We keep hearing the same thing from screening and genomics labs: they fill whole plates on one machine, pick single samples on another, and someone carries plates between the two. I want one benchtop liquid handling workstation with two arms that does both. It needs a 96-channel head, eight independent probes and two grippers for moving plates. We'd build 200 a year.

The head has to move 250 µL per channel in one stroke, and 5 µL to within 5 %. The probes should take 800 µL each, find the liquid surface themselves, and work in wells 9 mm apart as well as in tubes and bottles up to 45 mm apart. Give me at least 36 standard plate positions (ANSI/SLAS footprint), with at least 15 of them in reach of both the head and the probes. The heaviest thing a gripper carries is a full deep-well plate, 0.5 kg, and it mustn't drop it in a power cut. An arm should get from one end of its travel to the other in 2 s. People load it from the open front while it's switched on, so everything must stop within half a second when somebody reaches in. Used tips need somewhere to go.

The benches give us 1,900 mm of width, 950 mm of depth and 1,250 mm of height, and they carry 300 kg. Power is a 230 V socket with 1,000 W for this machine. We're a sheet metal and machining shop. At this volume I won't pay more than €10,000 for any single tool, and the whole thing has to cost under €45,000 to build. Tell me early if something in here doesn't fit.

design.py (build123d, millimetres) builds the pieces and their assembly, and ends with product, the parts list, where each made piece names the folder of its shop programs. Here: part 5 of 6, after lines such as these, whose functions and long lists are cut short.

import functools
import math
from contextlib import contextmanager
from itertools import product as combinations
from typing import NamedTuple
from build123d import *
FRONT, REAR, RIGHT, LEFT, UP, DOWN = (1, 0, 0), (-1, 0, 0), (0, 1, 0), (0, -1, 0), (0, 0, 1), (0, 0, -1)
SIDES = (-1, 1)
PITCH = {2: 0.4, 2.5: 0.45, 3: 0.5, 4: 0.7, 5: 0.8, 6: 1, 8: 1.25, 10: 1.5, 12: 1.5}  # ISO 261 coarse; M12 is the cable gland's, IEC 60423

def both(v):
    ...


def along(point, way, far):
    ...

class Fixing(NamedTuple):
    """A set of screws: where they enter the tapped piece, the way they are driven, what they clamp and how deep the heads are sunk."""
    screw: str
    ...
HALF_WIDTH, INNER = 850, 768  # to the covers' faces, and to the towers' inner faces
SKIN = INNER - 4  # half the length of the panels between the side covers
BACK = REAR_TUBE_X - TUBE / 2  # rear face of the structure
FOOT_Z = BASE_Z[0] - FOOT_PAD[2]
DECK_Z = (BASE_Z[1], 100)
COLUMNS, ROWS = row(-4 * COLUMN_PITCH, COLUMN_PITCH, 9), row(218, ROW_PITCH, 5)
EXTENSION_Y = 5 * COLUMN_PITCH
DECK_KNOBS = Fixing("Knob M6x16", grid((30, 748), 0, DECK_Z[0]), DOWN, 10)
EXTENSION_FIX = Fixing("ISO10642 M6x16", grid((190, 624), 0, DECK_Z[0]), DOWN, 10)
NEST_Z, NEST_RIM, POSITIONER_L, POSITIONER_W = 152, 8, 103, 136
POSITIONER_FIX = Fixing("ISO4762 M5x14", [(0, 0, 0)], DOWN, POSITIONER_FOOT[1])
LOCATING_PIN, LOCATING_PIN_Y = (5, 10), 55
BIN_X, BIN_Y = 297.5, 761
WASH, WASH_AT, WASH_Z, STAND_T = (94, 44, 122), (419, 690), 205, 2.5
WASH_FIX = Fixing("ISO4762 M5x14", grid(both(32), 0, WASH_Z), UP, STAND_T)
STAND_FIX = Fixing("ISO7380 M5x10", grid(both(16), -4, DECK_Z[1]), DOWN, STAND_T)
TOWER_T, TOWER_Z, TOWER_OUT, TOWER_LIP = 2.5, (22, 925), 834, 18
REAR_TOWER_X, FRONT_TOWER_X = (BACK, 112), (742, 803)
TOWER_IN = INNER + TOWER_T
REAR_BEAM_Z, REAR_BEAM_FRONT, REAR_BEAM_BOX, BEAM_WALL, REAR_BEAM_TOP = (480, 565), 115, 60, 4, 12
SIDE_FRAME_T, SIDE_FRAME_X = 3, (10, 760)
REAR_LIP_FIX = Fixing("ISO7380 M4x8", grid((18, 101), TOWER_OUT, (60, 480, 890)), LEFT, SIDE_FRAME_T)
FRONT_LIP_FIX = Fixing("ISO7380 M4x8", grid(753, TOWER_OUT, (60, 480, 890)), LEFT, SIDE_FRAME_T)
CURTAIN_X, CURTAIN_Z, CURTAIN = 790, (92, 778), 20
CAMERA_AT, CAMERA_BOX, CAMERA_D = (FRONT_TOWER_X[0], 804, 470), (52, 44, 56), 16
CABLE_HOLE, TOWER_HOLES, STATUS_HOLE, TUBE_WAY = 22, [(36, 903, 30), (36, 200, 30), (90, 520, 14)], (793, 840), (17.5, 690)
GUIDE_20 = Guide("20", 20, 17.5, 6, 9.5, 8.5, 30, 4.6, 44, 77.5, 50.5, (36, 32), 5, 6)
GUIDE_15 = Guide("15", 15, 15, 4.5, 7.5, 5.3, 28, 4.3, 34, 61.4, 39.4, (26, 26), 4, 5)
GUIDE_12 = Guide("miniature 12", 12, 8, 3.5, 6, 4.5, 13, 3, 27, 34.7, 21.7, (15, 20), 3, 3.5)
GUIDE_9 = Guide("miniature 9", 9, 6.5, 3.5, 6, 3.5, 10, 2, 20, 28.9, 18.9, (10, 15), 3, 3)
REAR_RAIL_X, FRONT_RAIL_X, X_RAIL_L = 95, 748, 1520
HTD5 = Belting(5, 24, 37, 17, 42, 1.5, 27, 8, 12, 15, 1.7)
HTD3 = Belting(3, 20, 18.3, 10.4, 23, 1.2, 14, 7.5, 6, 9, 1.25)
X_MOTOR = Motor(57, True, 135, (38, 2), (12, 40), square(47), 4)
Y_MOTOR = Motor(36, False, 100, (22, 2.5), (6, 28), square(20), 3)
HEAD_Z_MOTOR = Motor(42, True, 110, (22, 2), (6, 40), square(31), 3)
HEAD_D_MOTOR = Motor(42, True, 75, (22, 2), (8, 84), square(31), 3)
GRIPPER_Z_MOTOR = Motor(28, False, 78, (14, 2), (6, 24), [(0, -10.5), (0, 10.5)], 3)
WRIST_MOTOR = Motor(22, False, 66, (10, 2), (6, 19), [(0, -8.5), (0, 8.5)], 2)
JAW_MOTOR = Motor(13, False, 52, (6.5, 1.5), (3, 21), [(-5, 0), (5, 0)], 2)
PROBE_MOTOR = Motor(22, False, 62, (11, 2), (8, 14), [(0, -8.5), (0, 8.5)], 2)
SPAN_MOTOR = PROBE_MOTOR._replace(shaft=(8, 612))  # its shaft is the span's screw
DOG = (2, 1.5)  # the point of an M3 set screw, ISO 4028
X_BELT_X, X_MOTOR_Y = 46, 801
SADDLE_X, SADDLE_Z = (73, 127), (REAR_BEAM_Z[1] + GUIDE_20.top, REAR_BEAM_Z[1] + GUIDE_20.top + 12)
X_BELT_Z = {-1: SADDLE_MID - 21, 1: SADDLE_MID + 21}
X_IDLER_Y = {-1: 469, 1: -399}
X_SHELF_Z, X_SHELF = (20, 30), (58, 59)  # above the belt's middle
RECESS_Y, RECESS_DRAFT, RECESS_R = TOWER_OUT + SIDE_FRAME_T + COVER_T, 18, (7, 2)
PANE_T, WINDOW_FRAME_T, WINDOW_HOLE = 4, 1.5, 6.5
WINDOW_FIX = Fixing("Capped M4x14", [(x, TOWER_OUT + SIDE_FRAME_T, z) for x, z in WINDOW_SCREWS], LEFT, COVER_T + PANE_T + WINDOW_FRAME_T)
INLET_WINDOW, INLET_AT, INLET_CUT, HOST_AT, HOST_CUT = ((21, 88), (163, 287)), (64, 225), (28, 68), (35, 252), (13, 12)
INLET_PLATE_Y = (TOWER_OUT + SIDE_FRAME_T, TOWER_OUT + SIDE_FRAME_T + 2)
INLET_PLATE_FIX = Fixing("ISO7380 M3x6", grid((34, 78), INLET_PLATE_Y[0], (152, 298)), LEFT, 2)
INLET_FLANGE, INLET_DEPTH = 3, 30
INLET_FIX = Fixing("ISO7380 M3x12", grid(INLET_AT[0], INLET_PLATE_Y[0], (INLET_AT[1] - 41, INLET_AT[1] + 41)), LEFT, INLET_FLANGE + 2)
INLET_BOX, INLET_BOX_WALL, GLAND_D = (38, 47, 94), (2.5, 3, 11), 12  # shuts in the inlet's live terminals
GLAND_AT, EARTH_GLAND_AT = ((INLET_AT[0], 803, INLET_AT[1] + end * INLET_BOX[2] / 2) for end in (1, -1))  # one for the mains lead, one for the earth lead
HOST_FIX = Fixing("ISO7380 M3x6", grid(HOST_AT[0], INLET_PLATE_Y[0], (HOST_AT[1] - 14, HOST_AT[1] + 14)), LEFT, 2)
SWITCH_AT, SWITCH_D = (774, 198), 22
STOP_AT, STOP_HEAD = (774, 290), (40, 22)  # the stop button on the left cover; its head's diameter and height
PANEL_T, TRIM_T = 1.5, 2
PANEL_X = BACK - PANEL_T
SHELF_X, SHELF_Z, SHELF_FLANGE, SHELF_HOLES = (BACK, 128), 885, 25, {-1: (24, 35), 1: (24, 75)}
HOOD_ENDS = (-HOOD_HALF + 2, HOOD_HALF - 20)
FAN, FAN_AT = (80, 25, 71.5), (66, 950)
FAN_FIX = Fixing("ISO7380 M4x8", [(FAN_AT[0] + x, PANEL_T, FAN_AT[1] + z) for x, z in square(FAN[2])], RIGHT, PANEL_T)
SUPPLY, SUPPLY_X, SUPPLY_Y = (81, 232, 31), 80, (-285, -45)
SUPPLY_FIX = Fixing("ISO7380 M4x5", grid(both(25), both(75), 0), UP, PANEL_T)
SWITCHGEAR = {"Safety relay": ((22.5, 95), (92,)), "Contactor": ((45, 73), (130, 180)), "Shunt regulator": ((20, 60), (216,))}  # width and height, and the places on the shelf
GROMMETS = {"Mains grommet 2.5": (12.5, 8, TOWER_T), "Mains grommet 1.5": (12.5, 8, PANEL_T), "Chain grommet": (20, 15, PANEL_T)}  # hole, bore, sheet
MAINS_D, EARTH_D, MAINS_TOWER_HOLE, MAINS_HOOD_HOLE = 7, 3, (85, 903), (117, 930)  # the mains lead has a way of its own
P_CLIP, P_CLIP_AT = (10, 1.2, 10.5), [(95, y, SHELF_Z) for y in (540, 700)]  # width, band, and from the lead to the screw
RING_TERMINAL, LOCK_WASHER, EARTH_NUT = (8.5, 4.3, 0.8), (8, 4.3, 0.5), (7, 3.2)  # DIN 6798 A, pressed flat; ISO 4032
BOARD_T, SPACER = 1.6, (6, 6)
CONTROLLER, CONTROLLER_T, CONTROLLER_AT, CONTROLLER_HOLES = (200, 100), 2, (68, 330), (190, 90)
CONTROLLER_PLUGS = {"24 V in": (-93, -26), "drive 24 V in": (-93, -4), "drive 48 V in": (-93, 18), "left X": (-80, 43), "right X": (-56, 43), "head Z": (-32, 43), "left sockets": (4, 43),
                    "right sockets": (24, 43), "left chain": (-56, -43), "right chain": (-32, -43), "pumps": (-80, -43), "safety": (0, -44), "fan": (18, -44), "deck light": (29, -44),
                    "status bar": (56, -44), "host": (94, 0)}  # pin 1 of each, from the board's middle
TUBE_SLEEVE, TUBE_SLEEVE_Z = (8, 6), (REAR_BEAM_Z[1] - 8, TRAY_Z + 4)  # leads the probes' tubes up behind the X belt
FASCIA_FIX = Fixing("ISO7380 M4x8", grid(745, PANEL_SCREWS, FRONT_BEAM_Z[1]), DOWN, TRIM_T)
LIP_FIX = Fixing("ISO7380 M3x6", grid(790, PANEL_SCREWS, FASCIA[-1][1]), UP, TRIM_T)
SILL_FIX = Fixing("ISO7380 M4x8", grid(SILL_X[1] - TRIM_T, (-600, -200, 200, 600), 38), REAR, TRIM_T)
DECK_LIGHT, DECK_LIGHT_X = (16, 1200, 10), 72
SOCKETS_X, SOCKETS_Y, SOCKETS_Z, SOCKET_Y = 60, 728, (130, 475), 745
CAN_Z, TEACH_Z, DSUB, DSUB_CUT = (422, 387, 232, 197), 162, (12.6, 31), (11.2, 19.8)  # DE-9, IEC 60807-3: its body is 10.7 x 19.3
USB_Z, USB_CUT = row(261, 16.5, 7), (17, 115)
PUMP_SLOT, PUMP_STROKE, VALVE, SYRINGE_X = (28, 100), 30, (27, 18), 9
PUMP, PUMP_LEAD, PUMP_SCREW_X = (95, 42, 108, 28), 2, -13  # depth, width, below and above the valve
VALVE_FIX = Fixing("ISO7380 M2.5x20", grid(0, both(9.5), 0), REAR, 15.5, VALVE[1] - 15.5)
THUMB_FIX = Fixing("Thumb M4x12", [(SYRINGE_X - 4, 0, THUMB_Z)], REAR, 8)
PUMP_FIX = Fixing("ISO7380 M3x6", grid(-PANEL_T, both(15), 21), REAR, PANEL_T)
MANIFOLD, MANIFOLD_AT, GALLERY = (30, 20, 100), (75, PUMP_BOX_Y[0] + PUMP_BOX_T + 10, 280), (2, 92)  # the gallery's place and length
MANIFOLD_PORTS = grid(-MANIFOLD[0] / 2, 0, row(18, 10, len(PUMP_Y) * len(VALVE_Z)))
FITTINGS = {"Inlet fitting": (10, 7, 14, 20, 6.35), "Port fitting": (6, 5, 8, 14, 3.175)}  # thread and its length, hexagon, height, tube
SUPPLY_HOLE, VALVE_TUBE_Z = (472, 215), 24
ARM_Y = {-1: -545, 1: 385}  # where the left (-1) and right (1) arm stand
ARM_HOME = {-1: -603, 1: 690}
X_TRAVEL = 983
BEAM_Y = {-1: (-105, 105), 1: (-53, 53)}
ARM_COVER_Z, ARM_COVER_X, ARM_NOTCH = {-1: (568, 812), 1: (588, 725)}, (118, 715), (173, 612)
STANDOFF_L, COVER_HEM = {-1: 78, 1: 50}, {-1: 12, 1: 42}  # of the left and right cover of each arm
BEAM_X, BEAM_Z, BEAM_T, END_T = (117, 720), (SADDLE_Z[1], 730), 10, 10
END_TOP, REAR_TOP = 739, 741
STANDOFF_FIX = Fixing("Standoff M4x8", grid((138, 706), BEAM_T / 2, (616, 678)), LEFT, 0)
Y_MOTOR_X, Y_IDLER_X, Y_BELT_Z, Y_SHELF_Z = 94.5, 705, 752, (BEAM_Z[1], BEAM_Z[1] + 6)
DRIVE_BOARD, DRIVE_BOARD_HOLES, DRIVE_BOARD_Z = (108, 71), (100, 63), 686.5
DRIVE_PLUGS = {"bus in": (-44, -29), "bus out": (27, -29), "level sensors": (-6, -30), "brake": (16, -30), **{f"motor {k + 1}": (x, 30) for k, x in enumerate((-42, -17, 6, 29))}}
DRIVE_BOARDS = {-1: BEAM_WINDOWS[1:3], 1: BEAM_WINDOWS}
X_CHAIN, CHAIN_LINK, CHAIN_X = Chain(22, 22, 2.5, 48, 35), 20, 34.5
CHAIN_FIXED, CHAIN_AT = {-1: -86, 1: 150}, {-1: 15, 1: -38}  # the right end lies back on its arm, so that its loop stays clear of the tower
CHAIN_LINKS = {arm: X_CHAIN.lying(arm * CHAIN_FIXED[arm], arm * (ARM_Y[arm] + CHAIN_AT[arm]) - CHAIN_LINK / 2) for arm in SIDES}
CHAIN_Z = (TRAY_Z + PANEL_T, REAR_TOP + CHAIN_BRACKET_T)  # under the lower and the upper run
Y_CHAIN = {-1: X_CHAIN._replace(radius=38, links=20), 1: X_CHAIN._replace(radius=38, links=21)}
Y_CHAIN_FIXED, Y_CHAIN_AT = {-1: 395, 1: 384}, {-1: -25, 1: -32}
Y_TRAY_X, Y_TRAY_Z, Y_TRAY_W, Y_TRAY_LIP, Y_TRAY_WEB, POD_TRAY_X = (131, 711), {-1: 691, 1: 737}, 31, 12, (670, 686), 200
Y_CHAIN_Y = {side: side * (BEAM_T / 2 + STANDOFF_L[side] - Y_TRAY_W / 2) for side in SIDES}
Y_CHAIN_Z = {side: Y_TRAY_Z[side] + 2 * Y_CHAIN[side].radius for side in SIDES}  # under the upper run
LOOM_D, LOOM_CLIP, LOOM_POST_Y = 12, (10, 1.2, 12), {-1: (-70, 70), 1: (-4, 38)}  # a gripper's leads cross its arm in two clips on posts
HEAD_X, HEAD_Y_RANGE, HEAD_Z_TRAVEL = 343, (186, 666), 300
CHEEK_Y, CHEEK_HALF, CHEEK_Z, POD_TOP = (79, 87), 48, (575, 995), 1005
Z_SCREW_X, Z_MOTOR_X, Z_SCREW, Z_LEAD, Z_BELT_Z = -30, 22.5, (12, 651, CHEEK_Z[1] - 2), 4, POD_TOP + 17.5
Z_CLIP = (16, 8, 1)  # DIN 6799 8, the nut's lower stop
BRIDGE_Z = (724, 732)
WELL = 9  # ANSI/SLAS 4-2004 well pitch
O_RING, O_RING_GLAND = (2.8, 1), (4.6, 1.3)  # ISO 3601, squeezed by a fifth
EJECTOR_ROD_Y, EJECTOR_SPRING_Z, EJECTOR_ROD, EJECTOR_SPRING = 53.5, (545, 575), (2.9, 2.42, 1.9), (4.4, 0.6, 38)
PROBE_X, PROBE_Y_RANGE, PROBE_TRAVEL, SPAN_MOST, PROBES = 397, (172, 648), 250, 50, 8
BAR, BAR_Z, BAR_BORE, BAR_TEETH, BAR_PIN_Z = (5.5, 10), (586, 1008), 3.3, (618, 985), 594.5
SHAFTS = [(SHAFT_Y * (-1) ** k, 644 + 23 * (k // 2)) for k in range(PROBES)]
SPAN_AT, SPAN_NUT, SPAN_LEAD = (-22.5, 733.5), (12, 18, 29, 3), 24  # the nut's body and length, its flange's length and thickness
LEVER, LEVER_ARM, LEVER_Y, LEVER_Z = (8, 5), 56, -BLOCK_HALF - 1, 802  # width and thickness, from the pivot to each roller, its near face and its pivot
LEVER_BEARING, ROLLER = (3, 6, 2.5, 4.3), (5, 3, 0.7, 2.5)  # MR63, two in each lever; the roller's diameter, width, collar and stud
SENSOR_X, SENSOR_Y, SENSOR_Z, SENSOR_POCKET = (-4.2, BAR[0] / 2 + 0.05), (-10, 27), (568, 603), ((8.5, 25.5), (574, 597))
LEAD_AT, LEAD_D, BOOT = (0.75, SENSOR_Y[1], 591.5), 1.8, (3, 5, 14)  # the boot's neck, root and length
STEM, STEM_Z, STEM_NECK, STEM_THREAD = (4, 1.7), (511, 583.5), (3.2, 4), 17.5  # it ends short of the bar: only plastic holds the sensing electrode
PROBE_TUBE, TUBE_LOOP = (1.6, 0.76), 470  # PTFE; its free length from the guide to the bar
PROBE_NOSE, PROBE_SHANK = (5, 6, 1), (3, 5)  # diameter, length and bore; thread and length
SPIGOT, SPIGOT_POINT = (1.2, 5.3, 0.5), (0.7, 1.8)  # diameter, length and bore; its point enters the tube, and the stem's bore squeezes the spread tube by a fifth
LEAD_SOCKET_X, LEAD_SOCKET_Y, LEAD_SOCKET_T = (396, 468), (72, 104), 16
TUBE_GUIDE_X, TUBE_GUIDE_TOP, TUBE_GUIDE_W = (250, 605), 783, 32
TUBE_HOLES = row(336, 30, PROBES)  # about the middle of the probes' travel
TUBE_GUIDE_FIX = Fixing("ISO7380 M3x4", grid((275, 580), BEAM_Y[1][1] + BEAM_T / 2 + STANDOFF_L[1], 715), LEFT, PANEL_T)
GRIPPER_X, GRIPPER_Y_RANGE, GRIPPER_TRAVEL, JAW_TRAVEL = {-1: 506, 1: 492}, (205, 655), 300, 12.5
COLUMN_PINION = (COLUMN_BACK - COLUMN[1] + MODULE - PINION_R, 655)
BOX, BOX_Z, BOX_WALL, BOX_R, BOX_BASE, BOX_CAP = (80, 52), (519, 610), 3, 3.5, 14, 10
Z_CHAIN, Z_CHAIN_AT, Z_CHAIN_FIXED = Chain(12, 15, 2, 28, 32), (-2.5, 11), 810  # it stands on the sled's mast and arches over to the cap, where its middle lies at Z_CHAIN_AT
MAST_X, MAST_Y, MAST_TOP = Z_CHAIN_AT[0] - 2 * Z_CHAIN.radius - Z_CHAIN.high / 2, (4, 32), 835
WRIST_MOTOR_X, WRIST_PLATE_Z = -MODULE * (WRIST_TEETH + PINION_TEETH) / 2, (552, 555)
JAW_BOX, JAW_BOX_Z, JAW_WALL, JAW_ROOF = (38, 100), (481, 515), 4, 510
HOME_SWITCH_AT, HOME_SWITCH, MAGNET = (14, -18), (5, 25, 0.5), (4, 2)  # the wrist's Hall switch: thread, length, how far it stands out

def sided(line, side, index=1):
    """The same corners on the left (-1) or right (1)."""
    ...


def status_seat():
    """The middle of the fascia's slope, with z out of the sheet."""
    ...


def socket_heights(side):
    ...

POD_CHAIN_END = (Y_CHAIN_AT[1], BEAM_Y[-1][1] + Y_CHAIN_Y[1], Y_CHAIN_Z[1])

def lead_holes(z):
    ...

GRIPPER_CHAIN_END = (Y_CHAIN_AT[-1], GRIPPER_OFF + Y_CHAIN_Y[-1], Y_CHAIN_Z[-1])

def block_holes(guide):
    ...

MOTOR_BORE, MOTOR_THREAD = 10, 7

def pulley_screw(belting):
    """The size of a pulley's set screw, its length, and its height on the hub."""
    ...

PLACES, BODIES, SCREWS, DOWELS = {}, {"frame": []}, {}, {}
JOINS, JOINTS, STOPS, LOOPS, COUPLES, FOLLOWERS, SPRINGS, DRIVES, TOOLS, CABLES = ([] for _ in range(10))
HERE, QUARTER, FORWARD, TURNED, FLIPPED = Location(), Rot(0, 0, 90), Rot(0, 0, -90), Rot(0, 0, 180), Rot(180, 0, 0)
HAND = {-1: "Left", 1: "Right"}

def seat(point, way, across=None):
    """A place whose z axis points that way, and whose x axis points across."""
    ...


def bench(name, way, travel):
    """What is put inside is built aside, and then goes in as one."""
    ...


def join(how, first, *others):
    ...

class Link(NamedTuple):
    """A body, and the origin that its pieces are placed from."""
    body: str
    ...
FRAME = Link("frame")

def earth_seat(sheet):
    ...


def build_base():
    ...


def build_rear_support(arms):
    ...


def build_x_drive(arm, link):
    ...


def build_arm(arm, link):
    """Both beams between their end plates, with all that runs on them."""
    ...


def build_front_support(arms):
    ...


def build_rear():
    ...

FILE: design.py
def build_deck():
    plates = FRAME.put("Deck plate", UP, *[Pos(0, y) for y in COLUMNS], travel=20)
    FRAME.screw(DECK_KNOBS._replace(points=[(x, y, z) for y in COLUMNS for x, _, z in DECK_KNOBS.points]))
    extensions = FRAME.put("Deck extension", UP, *[Pos(0, y) for y in both(EXTENSION_Y)], travel=20)
    FRAME.screw(*[EXTENSION_FIX.shifted(y=y) for y in both(EXTENSION_Y)])
    FRAME.put("Wash stand", UP, Pos(*WASH_AT))
    FRAME.screw(STAND_FIX.shifted(*WASH_AT))
    FRAME.put("Wash station", UP, Pos(*WASH_AT))
    FRAME.screw(WASH_FIX.shifted(*WASH_AT))
    stands = {"Positioner": [], "Tip positioner": []}
    for column, y in enumerate(COLUMNS):
        for line, x in enumerate(ROWS):
            if line > 1 or 0 < column < len(COLUMNS) - 1:  # the bins take the other places
                stands["Tip positioner" if line < 2 and column < 5 else "Positioner"].append((x, y, DECK_Z[1]))
    for name, points in stands.items():
        for k, (x, y, z) in enumerate(points, 1):
            with bench(f"{name} {k}", UP, 20):  # the pin is pressed in first; it slips into the deck
                stand = FRAME.put(name, None, Pos(x, y, z))
                join("press", stand, FRAME.put("Locating pin", DOWN, Pos(x, y + LOCATING_PIN_Y, z - LOCATING_PIN[1] / 2), travel=10))
        FRAME.screw(POSITIONER_FIX._replace(points=points), travel=NEST_Z + 20)
    for side, plate, extension in zip(SIDES, (plates[0], plates[-1]), extensions):
        place = Pos(BIN_X, side * BIN_Y, DECK_Z[1]) * (TURNED if side > 0 else HERE)
        with bench(f"{HAND[side]} bin", (0, side, 0), 300):
            end = FRAME.put("Bin end", None, place)
            join("weld", end, FRAME.put("Bin wall", (0, -side, 0), place))
        join("rests", end, plate, extension)


def close_up():
    FRAME.put("Sill", FRONT)
    FRAME.screw(SILL_FIX)
    with bench("fascia", FRONT, 90):
        fascia = FRAME.put("Fascia")
        FRAME.put("Fascia lip", DOWN)
        FRAME.screw(LIP_FIX)
        join("glue", fascia, FRAME.put("Status bar", UP, status_seat()))
    FRAME.screw(FASCIA_FIX)
    for side in SIDES:
        out = (0, side, 0)
        with bench(f"{HAND[side]} side frame", out, 60):
            FRAME.put("Side frame", None, Pos(0, (side - 1) * (TOWER_OUT + SIDE_FRAME_T / 2)))
            if side > 0:
                with bench("inlet plate", RIGHT, 50):
                    FRAME.put("Inlet plate")
                    FRAME.put("Mains inlet", RIGHT)
                    FRAME.put("Inlet box", LEFT)
                    FRAME.put("Host socket", LEFT)
                    FRAME.screw(INLET_FIX, HOST_FIX)
                FRAME.screw(INLET_PLATE_FIX)
                FRAME.put("Cable gland", UP, Pos(GLAND_AT), travel=12)
                FRAME.put("Earth gland", DOWN, Pos(EARTH_GLAND_AT) * FLIPPED, travel=12)
        FRAME.screw(REAR_LIP_FIX.on(side), FRONT_LIP_FIX.on(side))
        with bench(f"{HAND[side]} cover", out, 120):
            FRAME.put(f"{HAND[side]} cover")
            if side > 0:
                place = seat((SWITCH_AT[0], HALF_WIDTH, SWITCH_AT[1]), RIGHT, UP)
                FRAME.put("Light switch", RIGHT, place)
                FRAME.put("Switch nut", LEFT, place)
            else:
                place = seat((STOP_AT[0], -HALF_WIDTH, STOP_AT[1]), LEFT, UP)
                FRAME.put("Stop button", LEFT, place)
                FRAME.put("Stop nut", RIGHT, place)
        FRAME.put("Pane", out, Pos(0, side * (RECESS_Y + PANE_T / 2) - PANE_T / 2))
        FRAME.put("Window frame", out, Pos(0, side * (RECESS_Y + PANE_T + WINDOW_FRAME_T / 2) - WINDOW_FRAME_T / 2))
        FRAME.screw(WINDOW_FIX.on(side))


def x_axis(arm):
    home = ARM_HOME[arm] - ARM_Y[arm]
    other = {f"{HAND[-arm].lower()} x": ARM_HOME[-arm] - ARM_Y[-arm]}  # the other arm goes home first
    return FRAME.moved(y=ARM_Y[arm]).joint("slide", f"{HAND[arm].lower()} x", (REAR_RAIL_X, 0, SADDLE_Z[0]), RIGHT, sorted((home, home - arm * X_TRAVEL)), after=other)


ARMS = {arm: x_axis(arm) for arm in SIDES}
build_base()
build_rear_support(ARMS)
for arm, link in ARMS.items():
    build_x_drive(arm, link)
((POD, RAM, _), LEFT_GRIPPER), ((_, PROBE_ROW, _), RIGHT_GRIPPER) = (build_arm(arm, link) for arm, link in ARMS.items())
build_front_support(ARMS)
PUMPS = build_rear()
build_deck()
close_up()


# Mains, 100 to 240 V 10 A: inlet and breaker, shut in their box -> gland, grommets and clips -> both supplies.
# Earth, 1.5 mm2: inlet -> a gland of its own -> the right rear tower's stud; and by the mains lead to the supplies' cases -> the shelf's stud -> the hood's stud.
# 48 V 10.5 A: supply, with the shunt regulator across it -> two contactors in series -> controller -> a fuse each for both X servos (7.5 A) and the head's Z servo with its brake (10 A).
# 24 V 20.9 A, through the same contactors -> controller -> a 10 A fuse for each chain -> six drive boards, each with one 5.6 A bridge for a Y motor and three of 2.9 A ->
#   head Y and D, probe Y, span, eight probe Z, and each gripper's Y, Z (with its brake), wrist and grip; each motor's cable brings its encoder back.
#   The pumps' motors hang on the same contactors: 6.4 A behind a 7.5 A fuse, on 2 x 1.25 mm2 from pump to pump (0.35 V of drop).
# 24 V, always on: the logic of all boards and servos, so that the encoders count on through a stop (2 A), and the pumps' logic by a core of its own;
#   safety relay, light curtain, fan, deck light by its switch, status bar (3 A); USB hubs and CAN sockets (3 A).
# 5 V: made on each board, for logic, encoders, the eight level sensors (grey four-core leads; the boards enable one sensor at a time, in turns set over CAN) and the wrists' Hall switches; the cameras are fed by the hubs.
# USB: host socket -> right hub -> controller, right camera and left hub -> left camera.
# Stop, category 1: both outputs of the light curtain and both contacts of the stop button go to the safety relay. A broken beam or the button tells the controller at once, which brakes all axes;
#   0.3 s later the relay drops both contactors whatever the program does, and the brakes close. It reads their mirror contacts before it pulls in again.
# Home: X and head Z have absolute encoders, the wrists a Hall switch, the pumps their own; every other slide creeps on to its stop at low current, the jaws with up to 45 N against their spring.
def wire(d, stops, finish="black rubber", radius=40):
    """A cable that runs straight from stop to stop, and round each in a bend of this radius if there is room."""
    points = [Vector(point) for _, point in stops]
    legs = [b - a for a, b in zip(points, points[1:])]
    needs = [0] + [radius * math.tan(math.radians(a.get_angle(b) / 2)) for a, b in zip(legs, legs[1:])] + [0]
    shares = [min(1, 0.96 * leg.length / (a + b + 1e-6)) for leg, a, b in zip(legs, needs, needs[1:])]
    through = []
    for k, ((body, _), point) in enumerate(zip(stops, points)):
        beside = slice(max(k - 1, 0), k + 1)
        far, ways = needs[k] * min(shares[beside]), [leg.normalized() for leg in legs[beside]]
        ends = [(point - ways[0] * far, ways[0]), (point + ways[-1] * far, ways[-1])] if far > 1 else [(point, ways[0])]
        through += [[body, [round(v, 2) for v in end], [round(v, 3) for v in way]] for end, way in ends]
    CABLES.append({"d": d, "finish": finish, "through": through})


PUMP_CABLE = 7.5  # 2 x 1.25 mm2, with the logic's core and the CAN pair
PLUG_HEIGHT, TRUNK_Z, SLOT_Z, TOWER_MID, EARTH = 4, 992, SHELF_Z + 17, (INNER + TOWER_OUT) / 2, "#8fb52a rubber"
LANES = [(0, 0)] + [(9.5 * math.cos(k * math.tau / 7), 9.5 * math.sin(k * math.tau / 7)) for k in range(7)]  # side by side through a tower's hole


def controller_plug(label, top=TRUNK_Z):
    """From one of the controller's plugs straight up."""
    along_board, across = CONTROLLER_PLUGS[label]
    return FRAME.via(*[(CONTROLLER_AT[0] + across, CONTROLLER_AT[1] + along_board, z) for z in (SHELF_Z + SPACER[1] + CONTROLLER_T + PLUG_HEIGHT, top)])


def through_tower(side, hole, lane=0):
    """Outward through one of a rear tower's holes."""
    (x, z, _), (dx, dz) = TOWER_HOLES[hole], LANES[lane]
    return FRAME.via(*[(x + dx, side * y, z + dz) for y in (INNER - 22, INNER - 1, TOWER_IN + 1, TOWER_MID)])


def to_tower(side, lane):
    """From under the hood, through its end and into a rear tower."""
    end, x = HOOD_ENDS[side > 0], FAN_AT[0] - 28 + 8 * lane
    down = end - side * (20 if side > 0 else 46)
    return FRAME.via((x, down, TRUNK_Z), *[(x, y, SLOT_Z) for y in (down, end, end + side * 50)]) + through_tower(side, 0, lane)


def down_tower(side, x, *heights):
    return FRAME.via(*[(x, side * TOWER_MID, z) for z in (850, *heights)])


def forward(side, lane):
    """Under the side cover's top, from the rear tower to the front one."""
    y, z = side * (TOWER_MID - 14 + 7 * lane), TOWER_Z[1] + 4
    return FRAME.via(*[(x, y, z) for x in (80, REAR_TOWER_X[1] + 3, FRONT_TOWER_X[0] + 4, 772)], (772, y, 850))


def terminal(name, k, x, top=TRUNK_Z):
    """From a terminal of a unit on the shelf straight up."""
    (_, high), places = SWITCHGEAR[name]
    return FRAME.via(*[(SUPPLY_X + x, places[k], z) for z in (SHELF_Z + high - 14, top)])


def earth_lead(sheet):
    return FRAME.via(*[tuple((earth_seat(sheet) * Pos(x, 0, LOCK_WASHER[2] + EARTH_NUT[1] + 2)).position) for x in (11.8, 30)])


def wire_supplies():
    rising = lambda x, y, top=TRUNK_Z - 20: FRAME.via(*[(SUPPLY_X + x, y + SUPPLY[1] / 2 - 8, z) for z in (SHELF_Z + 18, top)])
    (tower_x, tower_z), (hood_x, hood_z) = MAINS_TOWER_HOLE, MAINS_HOOD_HOLE
    clips = [(x, y + dy, z + P_CLIP[1] + MAINS_D / 2) for x, y, z in P_CLIP_AT[::-1] for dy in (8, -8)]
    wire(MAINS_D, FRAME.via(along(GLAND_AT, DOWN, 15), along(GLAND_AT, UP, 45), (92, TOWER_MID, 400), (92, TOWER_MID, tower_z), *[(tower_x, y, tower_z) for y in (TOWER_IN + 5, INNER - 15)], *clips,
                            *[(hood_x, HOOD_ENDS[1] + dy, hood_z) for dy in (20, -20)], (hood_x, SUPPLY_Y[1] + 170, hood_z)) + rising(32, SUPPLY_Y[1], hood_z)[::-1])
    wire(MAINS_D, rising(22, SUPPLY_Y[1]) + rising(32, SUPPLY_Y[0])[::-1])
    wire(EARTH_D, earth_lead("Right rear tower") + FRAME.via((45, 776, 115), along(EARTH_GLAND_AT, DOWN, 63), along(EARTH_GLAND_AT, DOWN, 25), along(EARTH_GLAND_AT, UP, 15),
                                                             (INLET_AT[0], INLET_PLATE_Y[1] - INLET_DEPTH, INLET_AT[1] - 16)), EARTH)
    wire(EARTH_D, earth_lead("Rear shelf") + FRAME.via((24, 10, 930)) + rising(12, SUPPLY_Y[1], 930)[::-1], EARTH)
    wire(EARTH_D, earth_lead("Hood") + FRAME.via((20, -60, 930)) + earth_lead("Rear shelf")[::-1], EARTH)
    wire(6, rising(-32, SUPPLY_Y[1]) + controller_plug("24 V in")[::-1], "red rubber")
    wire(5, rising(-8, SUPPLY_Y[0]) + terminal("Shunt regulator", 0, -26)[::-1], "red rubber")
    for label, y, x in (("drive 48 V in", SUPPLY_Y[0], 24), ("drive 24 V in", SUPPLY_Y[1], 29)):
        wire(5, rising(-20, y) + terminal("Contactor", 0, -x)[::-1], "red rubber")
        wire(5, terminal("Contactor", 0, x, 975) + terminal("Contactor", 1, -x, 975)[::-1], "red rubber")
        wire(5, terminal("Contactor", 1, x, 975) + controller_plug(label, 975)[::-1], "red rubber")
    wire(4, controller_plug("safety") + terminal("Safety relay", 0, -29)[::-1])
    for k in range(2):  # coil and mirror contact
        wire(4, terminal("Safety relay", 0, 23 + 6 * k) + terminal("Contactor", k, 21)[::-1])
    y = HOOD_ENDS[0] + 15
    wire(3, controller_plug("fan") + FRAME.via((112, y + 40, 975), (120, y, 960), (FAN_AT[0] + FAN[0] / 2, y, 960)))


HUB_ENDS = [USB_Z[3] + k * (USB_CUT[1] / 2 + 3) for k in SIDES]


def to_hub(side, lane):
    """From inside a rear tower to the underside of its hub."""
    return through_tower(side, 1, lane)[::-1] + FRAME.via((TOWER_HOLES[1][0] + LANES[lane][0], side * (INNER - 22), HUB_ENDS[0]))

def wire_towers(side):
    hand, flip = HAND[side].lower(), lambda *points: FRAME.via(*sided(points, side))
    wire(6, controller_plug(f"{hand} X") + to_tower(side, 1) + flip((X_BELT_X, X_MOTOR_Y, 850), (X_BELT_X, X_MOTOR_Y, X_BELT_Z[side] + X_SHELF_Z[1] + X_MOTOR.length)))
    wire(5, controller_plug(f"{hand} sockets") + to_tower(side, 2) + down_tower(side, 100, 300) + FRAME.via((100, side * 780, 200)) + to_hub(side, 0)[1:])
    for z in socket_heights(side):
        wire(3, flip((28, SOCKET_Y - 6, HUB_ENDS[z > USB_Z[3]]), (28, SOCKET_Y - 6, z), (SOCKETS_X - 10, SOCKET_Y, z)))
    wire(5, terminal("Safety relay", 0, -23) + to_tower(side, 3) + forward(side, 0) + flip((CURTAIN_X - 8, 795, 820), (CURTAIN_X, TOWER_IN + CURTAIN / 2, CURTAIN_Z[1])))
    if side < 0:  # the stop button
        wire(4, terminal("Safety relay", 0, -29) + to_tower(side, 4) + forward(side, 1) + flip((780, 796, 600), *[(STOP_AT[0], y, STOP_AT[1]) for y in (795, HALF_WIDTH - 30)]))
    wire(3, (down_tower(side, 86, 330) + FRAME.via((86, side * 780, 260)) + to_hub(side, 1)[1:])[::-1] + forward(side, 2) + flip(*[(x, *CAMERA_AT[1:]) for x in (772, CAMERA_AT[0] + 4, CAMERA_AT[0] - 18)]))


def wire_right_side():
    up_tower = lambda side, x, lane: (down_tower(side, x, 330) + FRAME.via((x, side * 780, 260)) + to_hub(side, lane)[1:])[::-1]
    wire(4, FRAME.via((HOST_AT[0], INLET_PLATE_Y[0] - 18, HOST_AT[1]), (HOST_AT[0], 795, HOST_AT[1])) + to_hub(1, 2))
    wire(4, up_tower(1, 84, 3) + (controller_plug("host") + to_tower(1, 4))[::-1])
    wire(4, up_tower(1, 78, 4) + to_tower(1, 0)[::-1] + to_tower(-1, 0) + up_tower(-1, 78, 4)[::-1])
    x, z = STATUS_HOLE
    wire(3, controller_plug("status bar") + to_tower(1, 5) + forward(1, 1)
         + FRAME.via(*[(x, y, z) for y in (790, TOWER_IN, INNER, SKIN - 15)], (789, SKIN - 15, 885), tuple((status_seat() * Pos(4, SKIN - 15)).position)))
    switch = lambda dx: FRAME.via((778 + dx, 810, 600), *[(SWITCH_AT[0] + dx, y, SWITCH_AT[1]) for y in (795, HALF_WIDTH - 30)])
    wire(4, controller_plug("deck light") + to_tower(1, 6) + forward(1, 3) + switch(-4))
    wire(4, (forward(1, 4) + switch(4))[::-1] + down_tower(1, 95) + through_tower(1, 2)[::-1] + FRAME.via((DECK_LIGHT_X, 660, 546), (DECK_LIGHT_X, DECK_LIGHT[1] / 2, 548)))
    backs = [pump.point((-PANEL_T - PUMP[0] - PUMP_CABLE / 2, 12, -50)) for pump in PUMPS[:3:-1] + PUMPS[:4]]  # it runs along their backs, through a plug on each
    x, y, _ = backs[0]
    wire(PUMP_CABLE, controller_plug("pumps") + to_tower(1, 7) + down_tower(1, 104, 280) + FRAME.via((104, 784, 190)) + through_tower(1, 1, 5)[::-1][1:] + FRAME.via((x, 746, 116), (x, y, 116), backs[0]))
    for a, b in zip(backs, backs[1:]):
        wire(PUMP_CABLE, FRAME.via(a, b))


def wire_deck():
    inlet = along(MANIFOLD_AT, FRONT, GALLERY[0])
    wire(6.35, FRAME.via(along(inlet, DOWN, 2), (*inlet[:2], SUPPLY_HOLE[1]), (BACK + 12, *SUPPLY_HOLE), (PANEL_X - 2, *SUPPLY_HOLE)), "white plastic")
    drain = (WASH_AT[0] - 30, WASH_AT[1] + WASH[1] / 2, WASH_Z + WASH[2] - 88)
    wire(6.35, FRAME.via(drain, along(drain, RIGHT, 45), (drain[0], 818, 120), (drain[0], 818, 4)), "white plastic", 70)
    wire(6, FRAME.via((SOCKETS_X + 7, -SOCKET_Y, CAN_Z[3]), (100, -740, CAN_Z[3]), (130, -700, 104), (240, -640, 104), (150, -570, 104), (60, -560, 130), (100, -500, 235),
                      (ROWS[0] - POSITIONER_L / 2, -485, 245)), radius=70)


def chain(arm, dx=0, dz=0):
    """Into the fixed end, along the tray, round the bend and out of the end on the arm."""
    x, low, high = CHAIN_X + dx, CHAIN_Z[0] + X_CHAIN.high / 2 + dz, CHAIN_Z[1] + X_CHAIN.high / 2 - dz
    lying = CHAIN_FIXED[arm] + arm * CHAIN_LINKS[arm] * CHAIN_LINK
    bend = arm * (X_CHAIN.bend(arm * CHAIN_FIXED[arm], arm * (ARM_Y[arm] + CHAIN_AT[arm]) - CHAIN_LINK / 2) + (high - low) / 2)
    return (FRAME.via(*[(x, y, low) for y in (CHAIN_FIXED[arm], lying, bend)], (x, bend, high))
            + ARMS[arm].via(*[(x, CHAIN_AT[arm] + end * arm * CHAIN_LINK / 2, high) for end in (1, -1)]))


def y_chain(arm, side, carrier, now, dy=0, dz=0):
    """Likewise through the Y chain of a carrier that stands at x = now."""
    size, fixed, end, beam = Y_CHAIN[side], Y_CHAIN_FIXED[side], now + Y_CHAIN_AT[side] - CHAIN_LINK / 2, ARMS[arm].moved(y=BEAM_Y[arm][side > 0])
    y, low, high = Y_CHAIN_Y[side] + dy, Y_TRAY_Z[side] + size.high / 2 + dz, Y_CHAIN_Z[side] + size.high / 2 - dz
    bend = size.bend(fixed, end) + (high - low) / 2
    return (beam.via(*[(x, y, low) for x in (fixed, fixed + size.lying(fixed, end) * CHAIN_LINK, bend)], (bend, y, high))
            + Link(carrier.body, beam.origin).via((end + CHAIN_LINK, y, high), (end, y, high)))


Z_CHAIN_LINKS = Z_CHAIN.lying(Z_CHAIN_FIXED, BOX_Z[1])


def z_chain(sled, column, dx=0, dy=0):
    """Up from the mast, over the arch and down into the foot on the cap."""
    rear, front, y = MAST_X + Z_CHAIN.high / 2 + dx, Z_CHAIN_AT[0] - dx, Z_CHAIN_AT[1] + dy
    top = Z_CHAIN.bend(Z_CHAIN_FIXED, BOX_Z[1]) + (front - rear) / 2
    return (sled.via(*[(rear, y, z) for z in (Z_CHAIN_FIXED, Z_CHAIN_FIXED + Z_CHAIN_LINKS * CHAIN_LINK, top)], (front, y, top))
            + column.via((front, y, BOX_Z[1] + CHAIN_LINK), (front, y, BOX_Z[1] - BOX_CAP)))


def rolling_links(size, way):
    wire(min(size.wide, size.high - 3), way[1:-1], "black plastic", size.radius)


def through_chain(arm, dx=0, dz=0):
    """On from the chain to the arm's right beam; the right arm's leads pass it ahead of the rear tower."""
    x, z, y = CHAIN_X + dx, CHAIN_Z[1] + X_CHAIN.high / 2 - dz, BEAM_Y[arm][1] + 28 + dx
    turn = [(x, y, z)] if arm < 0 else [(x, -85 + dx, z), (94 - dx, -85 + dx, z + 20), (94 - dx, 40 + dx, z + 20)]
    return chain(arm, dx, dz) + ARMS[arm].via(*turn, (140, y, z + 15))


def chain_feed(arm, label, off):
    """From the controller down through the shelf, behind the chains' lane, and along the tray."""
    (x, y), low = SHELF_HOLES[arm], CHAIN_Z[0] + X_CHAIN.high / 2
    return controller_plug(label) + FRAME.via(*[(x - 3, y + off, z) for z in (TRUNK_Z, SHELF_Z + 5, SHELF_Z - 30)], *[(BACK + 8, y + off, z) for z in (800, low)], (CHAIN_X + off, CHAIN_FIXED[arm] - arm * 40, low))


def drive_plug(arm, board, label, out=38):
    """From a plug on one of an arm's boards straight out, so far from the beam's middle."""
    (x, z), beam = DRIVE_PLUGS[label], BEAM_Y[arm][1]
    return ARMS[arm].via(*[(DRIVE_BOARDS[arm][board] - x, beam + y, DRIVE_BOARD_Z - z) for y in (BEAM_T / 2 + SPACER[1] + BOARD_T + PLUG_HEIGHT, out)])


def wire_arm(arm, gripper):
    """The first board drives the gripper; the last one the head's or the probes' Y, and D or the span."""
    link, (sled, column, wrist), (left, right), last = ARMS[arm], gripper, BEAM_Y[arm], len(DRIVE_BOARDS[arm]) - 1
    plug, slant = functools.partial(drive_plug, arm), Y_MOTOR.size / 2 * math.sqrt(0.5)
    rolling_links(X_CHAIN, chain(arm))
    rolling_links(Y_CHAIN[-1], y_chain(arm, -1, sled, GRIPPER_X[arm]))
    rolling_links(Z_CHAIN, z_chain(sled, column))
    wire(8, chain_feed(arm, f"{HAND[arm].lower()} chain", -3) + through_chain(arm, -4) + link.via((180, right + 30, 715)) + plug(0, "bus in", 36)[::-1], radius=48)
    for board in range(last):
        wire(5, plug(board, "bus out") + plug(board + 1, "bus in", 44)[::-1])
    wire(4, plug(last, "motor 1", 44) + link.via((170, right + 44, 645), (135, right + 30, 645), (Y_MOTOR_X + slant, right + slant, 645)))
    loom_x, loom_z = BEAM_X[0] + END_T / 2 - LOOM_CLIP[2], REAR_TOP + STANDOFF_L[1] + LOOM_CLIP[1] + LOOM_D / 2
    place = lambda k: (3.8 * math.cos(k * math.tau / 6), 3.8 * math.sin(k * math.tau / 6))

    def across(label, k):
        """From the first board up to the loom, and through its clips over the arm's rear end."""
        (a, b), start = place(k), plug(0, label, 42)
        z = start[-1][1][2]
        return start + link.via((155 + b, right + 42 + a, z), (155 + b, right + 42 + a, loom_z + b), (130 + a, right + 26, loom_z + b), *[(loom_x + a, y, loom_z + b) for y in (right + 2, left - 10)])

    def to_sled(label, k):
        """On down into the tray, and through the Y chain."""
        (a, b), y = place(k), left + Y_CHAIN_Y[-1]
        return (across(label, k) + link.via((126 + a, left - 48, loom_z + b), (126 + a, y + b, loom_z - 25), (126 + a, y + b, Y_TRAY_Z[-1] + 7 + a), (Y_CHAIN_FIXED[-1] - 40, y + b, Y_TRAY_Z[-1] + 7 + a))
                + y_chain(arm, -1, sled, GRIPPER_X[arm], b, a))

    def to_column(label, k, dx, dy):
        x, z = MAST_X + Z_CHAIN.high / 2 + dx, Y_CHAIN_Z[-1] + Y_CHAIN[-1].high / 2 - place(k)[0]
        return to_sled(label, k) + sled.via((x, GRIPPER_CHAIN_END[1] + place(k)[1], z), (x, Z_CHAIN_AT[1] + dy, z + 6)) + z_chain(sled, column, dx, dy)

    wire(4, across("motor 1", 0) + link.via((loom_x, left - 34, loom_z), (Y_MOTOR_X, left - 40, 645), (Y_MOTOR_X, left - Y_MOTOR.size / 2, 645)))
    for label, d, k, x in (("motor 2", 4, 2, -50), ("brake", 2.5, 1, -44)):
        z, (y, motor_z) = Y_CHAIN_Z[-1] + Y_CHAIN[-1].high / 2 - place(k)[0], COLUMN_PINION
        wire(d, to_sled(label, k) + sled.via((x, GRIPPER_CHAIN_END[1] + place(k)[1], z), (x, 12, z + 3), (x, 12, motor_z + 25), (x, y + GRIPPER_Z_MOTOR.size / 2, motor_z)), radius=32)
    wire(4, to_column("motor 3", 4, -1.9, 0) + column.via((0, 6, 583), (WRIST_MOTOR_X + WRIST_MOTOR.size / 2, 0, 583)), radius=32)
    wire(2.5, to_column("level sensors", 3, 1.4, -1.6) + column.via((-2, 4, 588), (*HOME_SWITCH_AT, 570), (*HOME_SWITCH_AT, BOX_Z[0] - HOME_SWITCH[2] + HOME_SWITCH[1])), radius=32)
    wire(3, to_column("motor 4", 5, 1.5, 1.4) + column.via((-2, 10, 588), (30, -14, 580), (30, 19, 580))
         + wrist.via((0, 19.5, 584), (0, 0, 584), (0, 0, JAW_BOX_Z[1] + JAW_MOTOR.length)), radius=32)  # a loose turn, for the wrist's 360 degrees


def wire_pod():
    """Both leads run along the pod's tray and through its chain; the D motor's then hangs in a loop inside the tower."""
    (x, y, z), floor = POD_CHAIN_END, Y_TRAY_Z[1] + 4
    high = z + Y_CHAIN[1].high / 2
    roll = lambda dy: (ARMS[-1].via(*[(at, y + dy, floor) for at in (POD_TRAY_X - 5, Y_CHAIN_FIXED[1] - 40)]) + y_chain(-1, 1, POD, HEAD_X, dy)
                       + POD.via((x - 28, y + dy, high), (x - 28, 104 - dy, high)))
    rolling_links(Y_CHAIN[1], y_chain(-1, 1, POD, HEAD_X))
    wire(6, chain_feed(-1, "head Z", 4) + through_chain(-1, 4) + ARMS[-1].via((175, y - 4, floor)) + roll(-4)
         + POD.via((25, 108, high), (25, 108, 900), (25, CHEEK_Y[0], 900), (25, 40, 900), (25, HEAD_Z_MOTOR.size / 2, 900)), radius=38)
    wire(5, drive_plug(-1, 1, "motor 2", 36) + ARMS[-1].via((172, y + 4, 670), (172, y + 4, floor)) + roll(4) + POD.via((28, 105, 800), (28, CHEEK_Y[1], 800), (28, 73, 800), (35, 73, 760), (35, 73, 640))
         + RAM.via((35, 37, 640), (35, 37, 835), (0, 8, 835), (0, 8, BRIDGE_Z[1] + HEAD_D_MOTOR.length)), radius=38)


def wire_probes():
    arm, guide_y, tray_z = ARMS[1], TUBE_GUIDE_FIX.points[0][1] - TUBE_GUIDE_W / 2, CHAIN_Z[0] + X_CHAIN.high / 2

    def to_motor(board, label, k, y, z):
        """Along the beam, and in under the Y motor before it reaches the rear tower."""
        out, off, lane = 1 if y > 0 else -1, 2.6 * (k // 3), 622 + 2.5 * (k % 3)
        wire(2.5, drive_plug(1, board, label, 31) + arm.via((240, 84 - off, lane), (150, 84 - off, lane), (112, 68 - off, lane), (80 + off, 48, lane), (80 + off, 32 * out, lane), (68 + off, 34 * out, 645),
                                                            *[(62 + off, y + out * (PROBE_MOTOR.size / 2 + far), z) for far in (9, 0)]))

    to_motor(3, "motor 2", PROBES, *SPAN_AT)
    for k, (probe, pump, (x, lead_y, top), port) in enumerate(zip([probe.bar for probe in PROBE_ROW], PUMPS, lead_holes(ARM_COVER_Z[1][0]), MANIFOLD_PORTS[::-1])):
        board, low = 1 + k // 4, 425 + 4 * (k % 3)
        to_motor(board, f"motor {k % 4 + 1}", k, *SHAFTS[k])
        wire(LEAD_D, probe.via(*[along(LEAD_AT, RIGHT, far) for far in (-3, BOOT[2], 30)], (LEAD_AT[0], 42, low))
             + arm.via((x, 112, low), (x, lead_y, top - 60), (x, lead_y, top - LEAD_SOCKET_T), (x, lead_y, top + 30)) + drive_plug(1, board, "level sensors", 30 + 2 * (k % 4))[::-1], "grey rubber")
        dx, dy = (0.2 * v for v in LANES[k])
        valve = lambda y: pump.via((SYRINGE_X, y, VALVE[0] / 2), *[(x, y, VALVE_TUBE_Z) for x in (SYRINGE_X, -PANEL_T, -PANEL_T - PUMP[0], -PUMP[0] - 12)])
        riser = FRAME.via((15, TUBE_WAY[1] - 25, 445), *[(TUBE_WAY[0] + dx, TUBE_WAY[1] + dy, z) for z in (460, REAR_BEAM_Z[0] - 1, TUBE_SLEEVE_Z[1] + 1, tray_z + 6 + dy)],
                          *[(x + dx, y, tray_z + dy) for x, y in ((TUBE_WAY[0], 640), (TUBE_WAY[0], CHAIN_FIXED[1] - 50), (CHAIN_X + 4, CHAIN_FIXED[1] - 50))])
        apart = math.hypot(PROBE_X + k * WELL - TUBE_HOLES[k], guide_y)
        crown = (TUBE_LOOP - apart + TUBE_GUIDE_TOP + BAR_Z[1] + (4 - math.pi) * 40) / 2  # of a loop with two bends of R40
        loop = arm.via((240, guide_y, 745 + dy), *[(TUBE_HOLES[k], guide_y, z) for z in (745 + dy, TUBE_GUIDE_TOP - PANEL_T, crown)])
        spigot = STEM_Z[0] + PROBE_SHANK[1] + SPIGOT[1]
        wire(PROBE_TUBE[0], valve(-2) + riser + through_chain(1, 4 + dx, dy) + loop + probe.via((0, 0, crown), (0, 0, BAR_Z[1]), (0, 0, spigot)), "white plastic")
        x, y, z = FRAME.moved(*MANIFOLD_AT).point(port)
        wire(3.175, FRAME.via((x - 2, y, z), (x - 28, y, z), (15, 484, z)) + valve(1.6)[::-1], "white plastic")


wire_supplies()
for side, gripper in zip(SIDES, (LEFT_GRIPPER, RIGHT_GRIPPER)):
    wire_towers(side)
    wire_arm(side, gripper)
wire_right_side()
wire_deck()
wire_pod()
wire_probes()


# ================================================================ What the pieces are
ALU, EXTRUDED, ALU_SHEET, STEEL_SHEET, STAINLESS = "aluminium 6061-T6", "aluminium 6063-T6", "aluminium 5052-H32", "steel DC01", "stainless steel 303"
WHITE, BLACK, BRIGHT = "white paint", "black anodised", "anodised aluminium"
MADE = {
    ("mild steel S235", WHITE): ["Rear tube", "Front tube", "Cross tube", "Middle tube", "Short tube", "Tube end", "Foot pad"],
    (STEEL_SHEET, WHITE): ["Left rear tower", "Right rear tower", "Left front tower", "Right front tower", "Lower rear panel", "Upper rear panel", "Rear shelf", "Hood", "Hood end", "Chain tray",
                           "Left socket panel", "Right socket panel", "Tower door", "Inlet plate", "Pump housing", "Pump plate", "Pump hood"],
    (STEEL_SHEET, "black paint"): ["Wash stand", "Chain mast", "Pod bracket"],
    (ALU_SHEET, WHITE): ["Side frame", "Fascia", "Sill", "Bin wall", "Bin end", "Left arm outer cover", "Left arm inner cover", "Right arm inner cover", "Right arm outer cover", "Tube guide", "Tower plate"],
    (ALU_SHEET, "#3a3a38 paint"): ["Left nose", "Right nose", "Fascia lip"],
    (ALU_SHEET, "#7d1816 paint"): ["Window frame"],
    (ALU_SHEET, BLACK): ["Sensor lid", "Chain bracket", "Gripper tray", "Pod tray"],
    (EXTRUDED, WHITE): ["Rear support", "Front support"],
    (EXTRUDED, BLACK): ["Positioner", "Tip positioner", "Probe bar", "Gripper shell"],
    (ALU, "#1b1b1d anodised"): ["Deck plate", "Deck extension"],
    (ALU, BLACK): ["Left saddle", "Right saddle", "Pod cheek", "Cross bar", "Lead socket", "Gripper column", "Gripper cap", "Wrist base", "Jaw housing", "Finger", "Strip ear"],
    (ALU, BRIGHT): ["X motor shelf", "Idler post", "X clamp", "X clamp cap", "Arm beam", "Left rear plate", "Right rear plate", "Left front plate", "Right front plate", "Hanger", "Y motor shelf",
                    "Y clamp", "Y clamp cap", "Pod top", "Ram plate", "Yoke", "Motor bridge", "Head frame", "Nut carrier", "Cylinder block", "Head housing", "Piston plate", "Plunger plate",
                    "Ejector plate", "Probe block", "Probe shoe", "Belt bracket", "Gripper sled", "Gripper bracket", "Wrist motor plate", "Bearing spacer", "Pad holder"],
    (STAINLESS, "stainless steel"): ["Mandrel", "Ejector rod", "Square shaft", "Probe stem", "Probe mandrel", "Strip rod", "Wrist shaft", "Span lever"],
    ("stainless steel 304", "stainless steel"): ["Block lid", "Block tab", "Ejector spring", "Strip spring", "Jaw spring", "Piston"],
    ("brass C360", "brass"): ["Probe pinion", "Pinion", "Wrist gear", "Jaw pinion"],
    ("brass C360", "nickel"): ["Jaw slider"],
    ("ABS", WHITE): ["Left cover", "Right cover"],
    ("acrylic", "clear"): ["Pane"],
    ("ABS", "black plastic"): ["Sensor housing", "Inlet box"],  # the box in a flame-retardant grade
    ("acetal (POM)", "black plastic"): ["Strip sleeve", "Bar guide", "Pinion bush"],
    ("ABS", "white plastic"): ["Camera housing"],
    ("PP", "black plastic"): ["Wash station"],
    ("PP", "white plastic"): ["Manifold"],
    ("rubber EPDM", "black rubber"): ["Finger pad"],
    ("FR4", "green plastic"): ["Controller board", "Drive board", "Sensor board"],
}
PIECES = {name: {"folder": name.lower().replace(" ", "_"), "material": material, "finish": finish} for (material, finish), names in MADE.items() for name in names}


def threads(d, points, way, depth, male=False, pitch=None):
    return [{"male": male, "d": d, "pitch": pitch or PITCH[d], "from": list(p), "to": list(along(p, way, depth))} for p in points]


def buy(name, sold_as, material, finish, grams, tapped=None):
    PIECES[name] = {"bought": sold_as, "material": material, "finish": finish, "grams": grams, **({"threads": tapped} if tapped else {})}


PIECES["Sensor housing"]["threads"] = threads(STEM[0], [(0, 0, SENSOR_Z[0])], UP, BAR_Z[0] - SENSOR_Z[0])
PIECES["Probe stem"]["threads"] = (threads(STEM[0], [(0, 0, STEM_Z[1] - STEM_NECK[1])], DOWN, STEM_THREAD - STEM_NECK[1], male=True)
                                   + threads(PROBE_SHANK[0], [(0, 0, STEM_Z[0])], UP, PROBE_SHANK[1] + 1))
PIECES["Probe mandrel"]["threads"] = threads(PROBE_SHANK[0], [(0, 0, PROBE_SHANK[1])], DOWN, PROBE_SHANK[1] - 0.5, male=True)
SPECIAL_SCREWS = {"Knob": ("knurled knob screw", "black plastic", 7), "Capped": ("screw with red cover cap", "#7d1816 plastic", 2.5), "Thumb": ("knurled thumb screw", "stainless steel", 6),
                  "ISO4028": ("set screw with dog point", "stainless steel", 0.16), "Jack": ("D-sub jack post 4-40 with stud", "stainless steel", 0.9)}
for name, size in SCREWS.items():
    kind, screw = size.split()[0], Fixing(size, [], DOWN, 0)
    if kind in SPECIAL_SCREWS:
        sold_as, finish, grams = SPECIAL_SCREWS[kind]
        threaded = screw.length - DOG[1] * (kind == "ISO4028")
        buy(name, f"{sold_as} {size.split()[1]}", "stainless steel", finish, grams, threads(screw.d, [(0, 0, -threaded)], UP, threaded, male=True))
    else:
        PIECES[name] = {"bought": size, "finish": "stainless steel"}
PIECES |= {name: {"bought": "ISO2338 {}x{}".format(*size)} for name, size in DOWELS.items()}
PIECES |= {name: {"bought": size} for name, size in (
    ("E-clip", f"DIN6799 {EJECTOR_ROD[2]}"), ("Screw clip", f"DIN6799 {Z_CLIP[1]}"), ("O-ring", "ORING {}x{}".format(*O_RING)),
    ("Home magnet", "MAGNET {}x{}".format(*MAGNET)), ("Earth nut", "ISO4032 M4"), ("Cable gland", f"GLAND M{GLAND_D}"))}
PIECES["Locating pin"] = {"bought": "ISO2338 {}x{}".format(*LOCATING_PIN)}
PIECES["Wrist bearing inner ring"], PIECES["Wrist bearing outer ring"] = {"bought": "BEARING 6803"}, {"bought": "BEARING 6803"}
for long in (long - less for long in STANDOFF_L.values() for less in (0, TRIM_T)):
    buy(f"Standoff {long}", f"male-female hexagon standoff M4 x {long}", "aluminium", "aluminium", round(0.115 * long, 1),
        threads(4, [(0, 0, 0)], DOWN, STANDOFF_FIX.length, male=True) + threads(4, [(0, 0, long)], DOWN, 10))
buy("Spacer", "spacer sleeve 6 x 3.2 x 6", "aluminium", "aluminium", 0.33)
buy("Levelling foot", "levelling foot of steel, fixed base M10 x 30, base 40, 300 kg", "steel", "bright steel", 115, threads(10, [(0, 0, FOOT_Z)], UP, 30, male=True))
buy("Buffer", "rubber buffer 10 x 20 with M4 stud", "rubber", "black rubber", 3, threads(4, [(0, 0, 0)], DOWN, 7, male=True))
buy("Key", "parallel key DIN 6885 A 4 x 4 x 16", "steel", "bright steel", 1.9)
buy("Bush", "sintered bronze bush 4 x 8 x 8", "bronze", "bronze", 2.1)
buy("Spring anchor", "grooved pin with neck for a spring's hook, DIN 1469 C, 2.5 x 10", "steel", "bright steel", 0.36)
buy("Contact pin", "spring contact pin 1 x 11.5, pressed in by 1", "brass", "brass", 0.06)
buy("Lead boot", "strain relief boot for a 1.8 mm lead", "rubber", "grey rubber", 0.18)
buy("Home switch", "Hall switch, threaded barrel M5 x 25, 5 V, with lead", "stainless steel", "stainless steel", 3, threads(HOME_SWITCH[0], [(0, 0, 0)], UP, HOME_SWITCH[1], male=True))
buy("Ring terminal", "crimp ring terminal M4, blue, 1.5-2.5 mm2", "copper", "bright steel", 0.74)
buy("P-clip", "nylon P-clip for a 7 mm lead, M3", "PA6", "black plastic", 0.7)
buy("Loom clip", "nylon P-clip for a 12 mm loom, M4", "PA6", "black plastic", 1)
buy("Lock washer", "serrated lock washer DIN 6798 A 4.3", "stainless steel", "stainless steel", 0.14)
buy("Earth gland", "cable gland M12 x 1.5, for leads of 2 to 5 mm", "PA6", "grey plastic", 4.5, threads(GLAND_D, [(0, 0, 0)], DOWN, 8, male=True))
buy("Tube sleeve", f"nylon tube 8 x 6, {TUBE_SLEEVE_Z[1] - TUBE_SLEEVE_Z[0]} long", "PA6", "white plastic", 2.3)
buy("Lever roller", "miniature needle cam follower 5 x 3, stud M2.5 x 5", "bearing steel", "ground steel", 0.7, threads(ROLLER[3], [(0, 0, 0)], DOWN, LEVER[1], male=True))
for ring, grams in (("inner", 0.1), ("outer", 0.2)):
    buy(f"Lever bearing {ring} ring", "miniature ball bearing MR63ZZ, 3 x 6 x 2.5", "bearing steel", "ground steel", grams)
for name, (hole, bore, t) in GROMMETS.items():
    buy(name, f"rubber grommet for a {hole} mm hole, {hole} x {bore}, {t} mm panel", "rubber", "black rubber", round(hole / 12, 1))
    PIECES[name]["flexible"] = True
for name, (d, long, _, _, tube) in FITTINGS.items():
    buy(name, f"push-in fitting M{d} with O-ring, for {tube} mm tube", "PP", "white plastic", round(d ** 3 / 330, 1), threads(d, [(0, 0, 0)], DOWN, long, male=True))
Y_CHAIN_LINKS = {side: Y_CHAIN[side].lying(Y_CHAIN_FIXED[side], now + Y_CHAIN_AT[side] - CHAIN_LINK / 2) for side, now in ((-1, GRIPPER_X[-1]), (1, HEAD_X))}
for size, grams, runs in ((X_CHAIN, 3.6, {"Left chain": CHAIN_LINKS[-1], "Right chain": CHAIN_LINKS[1], "Chain end": 1}), (Y_CHAIN[-1], 3.6, {"Gripper chain": Y_CHAIN_LINKS[-1], "Gripper chain end": 1}),
                          (Y_CHAIN[1], 3.6, {"Pod chain": Y_CHAIN_LINKS[1], "Pod chain end": 1}), (Z_CHAIN, 1.8, {"Column chain": Z_CHAIN_LINKS, "Column chain foot": 1.5})):
    for name, links in runs.items():
        buy(name, f"energy chain {size.wide - 2 * size.wall:g} x {size.high - 2 * size.wall:g} inside, pitch {CHAIN_LINK}, R{size.radius}, {size.links} links with end brackets that grip the leads",
            "PA6", "black plastic", round(grams * links, 1))
for guide, rails, carriage, grams in ((GUIDE_20, {"Rear rail": 3360}, "Rear block", 300), (GUIDE_15, {"Front rail": 2200}, "Front block", 180), (GUIDE_12, {"Y rail": 380, "Z rail": 265}, "Size 12 block", 34),
                                      (GUIDE_9, {"Column rail": 163, "Jaw rail": 17}, "Size 9 block", 16)):
    sold_as = f"profile rail and carriage {guide.name}, standard, cut to length"
    buy(carriage, sold_as, "bearing steel", "ground steel", grams, threads(guide.thread, block_holes(guide), DOWN, guide.deep))
    for name, grams in rails.items():
        buy(name, sold_as, "bearing steel", "ground steel", grams)
BALL_SCREW = "ball screw 12 x 4 with nut and paired angular contact support unit"
D_ACTUATOR = "ball screw actuator 8 x 2 with 42 mm DC servo 24 V 30 W and encoder"
SPAN_ACTUATOR = "lead screw actuator, high helix 8 x 24, 600 long, with preloaded nut, 22 mm DC servo 24 V 20 W, 5:1 planetary gearbox and encoder"
for name, motor, sold_as, grams, shaft_grams in (
        ("X motor", X_MOTOR, "brushless servo 57 mm, 48 V 200 W, with 5:1 planetary gearbox, multi-turn absolute encoder and CAN drive", 1700, 44),
        ("Y motor", Y_MOTOR, "DC servo 36 mm, 24 V 40 W, with 5:1 planetary gearbox and encoder", 430, 8),
        ("Head Z motor", HEAD_Z_MOTOR, "brushless servo 42 mm, 48 V 150 W, with power-off brake, multi-turn absolute encoder and CAN drive", 780, 11),
        ("D motor", HEAD_D_MOTOR, D_ACTUATOR, 480, 37),
        ("Gripper Z motor", GRIPPER_Z_MOTOR, "DC servo 28 mm, 24 V 15 W, with 19:1 planetary gearbox, power-off brake and encoder", 210, 7),
        ("Wrist motor", WRIST_MOTOR, "DC servo 22 mm, 24 V 3 W, with 100:1 backlash-free spur gearbox and encoder", 105, 6),
        ("Jaw motor", JAW_MOTOR, "DC servo 13 mm, 24 V 2 W, with 131:1 planetary gearbox and encoder", 32, 1.6),
        ("Probe motor", PROBE_MOTOR, "DC servo 22 mm, 24 V 10 W, with 19:1 planetary gearbox and encoder", 100, 8),
        ("Span motor", SPAN_MOTOR, SPAN_ACTUATOR, 115, 205)):
    buy(name, sold_as, "steel", "black paint", grams, threads(motor.thread, [(x, y, 0) for x, y in motor.holes], DOWN, MOTOR_THREAD))
    buy(name + " shaft", sold_as, "steel", "bright steel", shaft_grams)
buy("D nut", D_ACTUATOR, "steel", "bright steel", 26)
buy("Span nut", SPAN_ACTUATOR, "acetal (POM)", "white plastic", 2.5)
buy("Ball screw", BALL_SCREW, "bearing steel", "bright steel", 310)
buy("Ball nut", BALL_SCREW, "bearing steel", "grey steel", 130)
buy("Screw support", BALL_SCREW, "steel", "blackened steel", 80)

for axis, belting, grams, idler_grams, sleeve_grams in (("X", HTD5, 68, 55, 33), ("Y", HTD3, 12, 9, 14)):
    size, (d, _, z) = f"HTD {belting.pitch}M, {belting.teeth} teeth, {belting.belt_w} mm belt", pulley_screw(belting)
    buy(f"{axis} pulley", f"flanged belt wheel {size}, bore {belting.bore}{' with keyway' * (belting is HTD5)}, one set screw", "aluminium", "aluminium", grams, threads(d, [(belting.hub / 2, 0, z)], REAR, (belting.hub - belting.bore) / 2))
    buy(f"{axis} idler", f"idler pulley {size}, with ball bearings on an eccentric", "aluminium", "aluminium", idler_grams)
    buy(f"{axis} idler sleeve", f"idler pulley {size}, with ball bearings on an eccentric", "steel", "bright steel", sleeve_grams)
BELTS = {"Left X belt": (HTD5, X_MOTOR_Y + X_IDLER_Y[-1]), "Right X belt": (HTD5, X_MOTOR_Y - X_IDLER_Y[1]), "Y belt": (HTD3, Y_IDLER_X - Y_MOTOR_X), "Z belt": (HTD3, Z_MOTOR_X - Z_SCREW_X)}
for name, (belting, far) in BELTS.items():
    long = round((2 * far + belting.lead) / belting.pitch) * belting.pitch
    buy(name, f"timing belt HTD {belting.pitch}M, {belting.belt_w} wide, {long} long", "rubber", "black rubber", round(long * belting.belt_w * belting.belt_t / 600, 1))
SYRINGE_PUMP = "syringe pump 1 mL with lead screw, three-port valve, steppers and CAN driver, 24 V 0.8 A, separate logic supply"
buy("Pump", SYRINGE_PUMP, "aluminium", "black paint", 780, threads(PUMP_FIX.d, PUMP_FIX.points, REAR, 6) + threads(VALVE_FIX.d, VALVE_FIX.points, REAR, 6))
buy("Pump screw", SYRINGE_PUMP, "stainless steel", "stainless steel", 17)
buy("Pump carriage", SYRINGE_PUMP, "aluminium", "black paint", 13, threads(THUMB_FIX.d, THUMB_FIX.points, REAR, 6))
buy("Valve", SYRINGE_PUMP, "PCTFE", "#9a9aa0 plastic", 19)
buy("Valve plug", SYRINGE_PUMP, "PTFE", "white plastic", 2.4)
buy("Syringe", SYRINGE_PUMP, "glass", "clear", 3.5)
buy("Syringe collar", SYRINGE_PUMP, "stainless steel", "stainless steel", 3)
buy("Syringe plunger", SYRINGE_PUMP, "stainless steel", "stainless steel", 6)
for volts, amps in ((48, 10.5), (24, 20.9)):
    buy(f"Supply {volts} V", f"universal mains switching supply {volts} V {amps} A, cased, with terminal cover", "aluminium", "aluminium", 900, threads(SUPPLY_FIX.d, SUPPLY_FIX.points, UP, 4))
buy("Safety relay", "two-channel safety relay for a light curtain and a stop button, 24 V, instant and 0.3 s delayed contacts, contactor feedback", "PA6", "yellow plastic", 190)
buy("Contactor", "DC contactor, two poles of 25 A at 60 V, mirror contact, coil 24 V 4 W", "PA6", "grey plastic", 290)
buy("Shunt regulator", "shunt regulator for servo braking, 53 V, 50 W", "aluminium", "black paint", 110)
buy("Fan", "axial fan 80 x 80 x 25, 24 V 2.4 W, with threaded inserts", "PBT", "black plastic", 74, threads(FAN_FIX.d, FAN_FIX.points, RIGHT, 8))
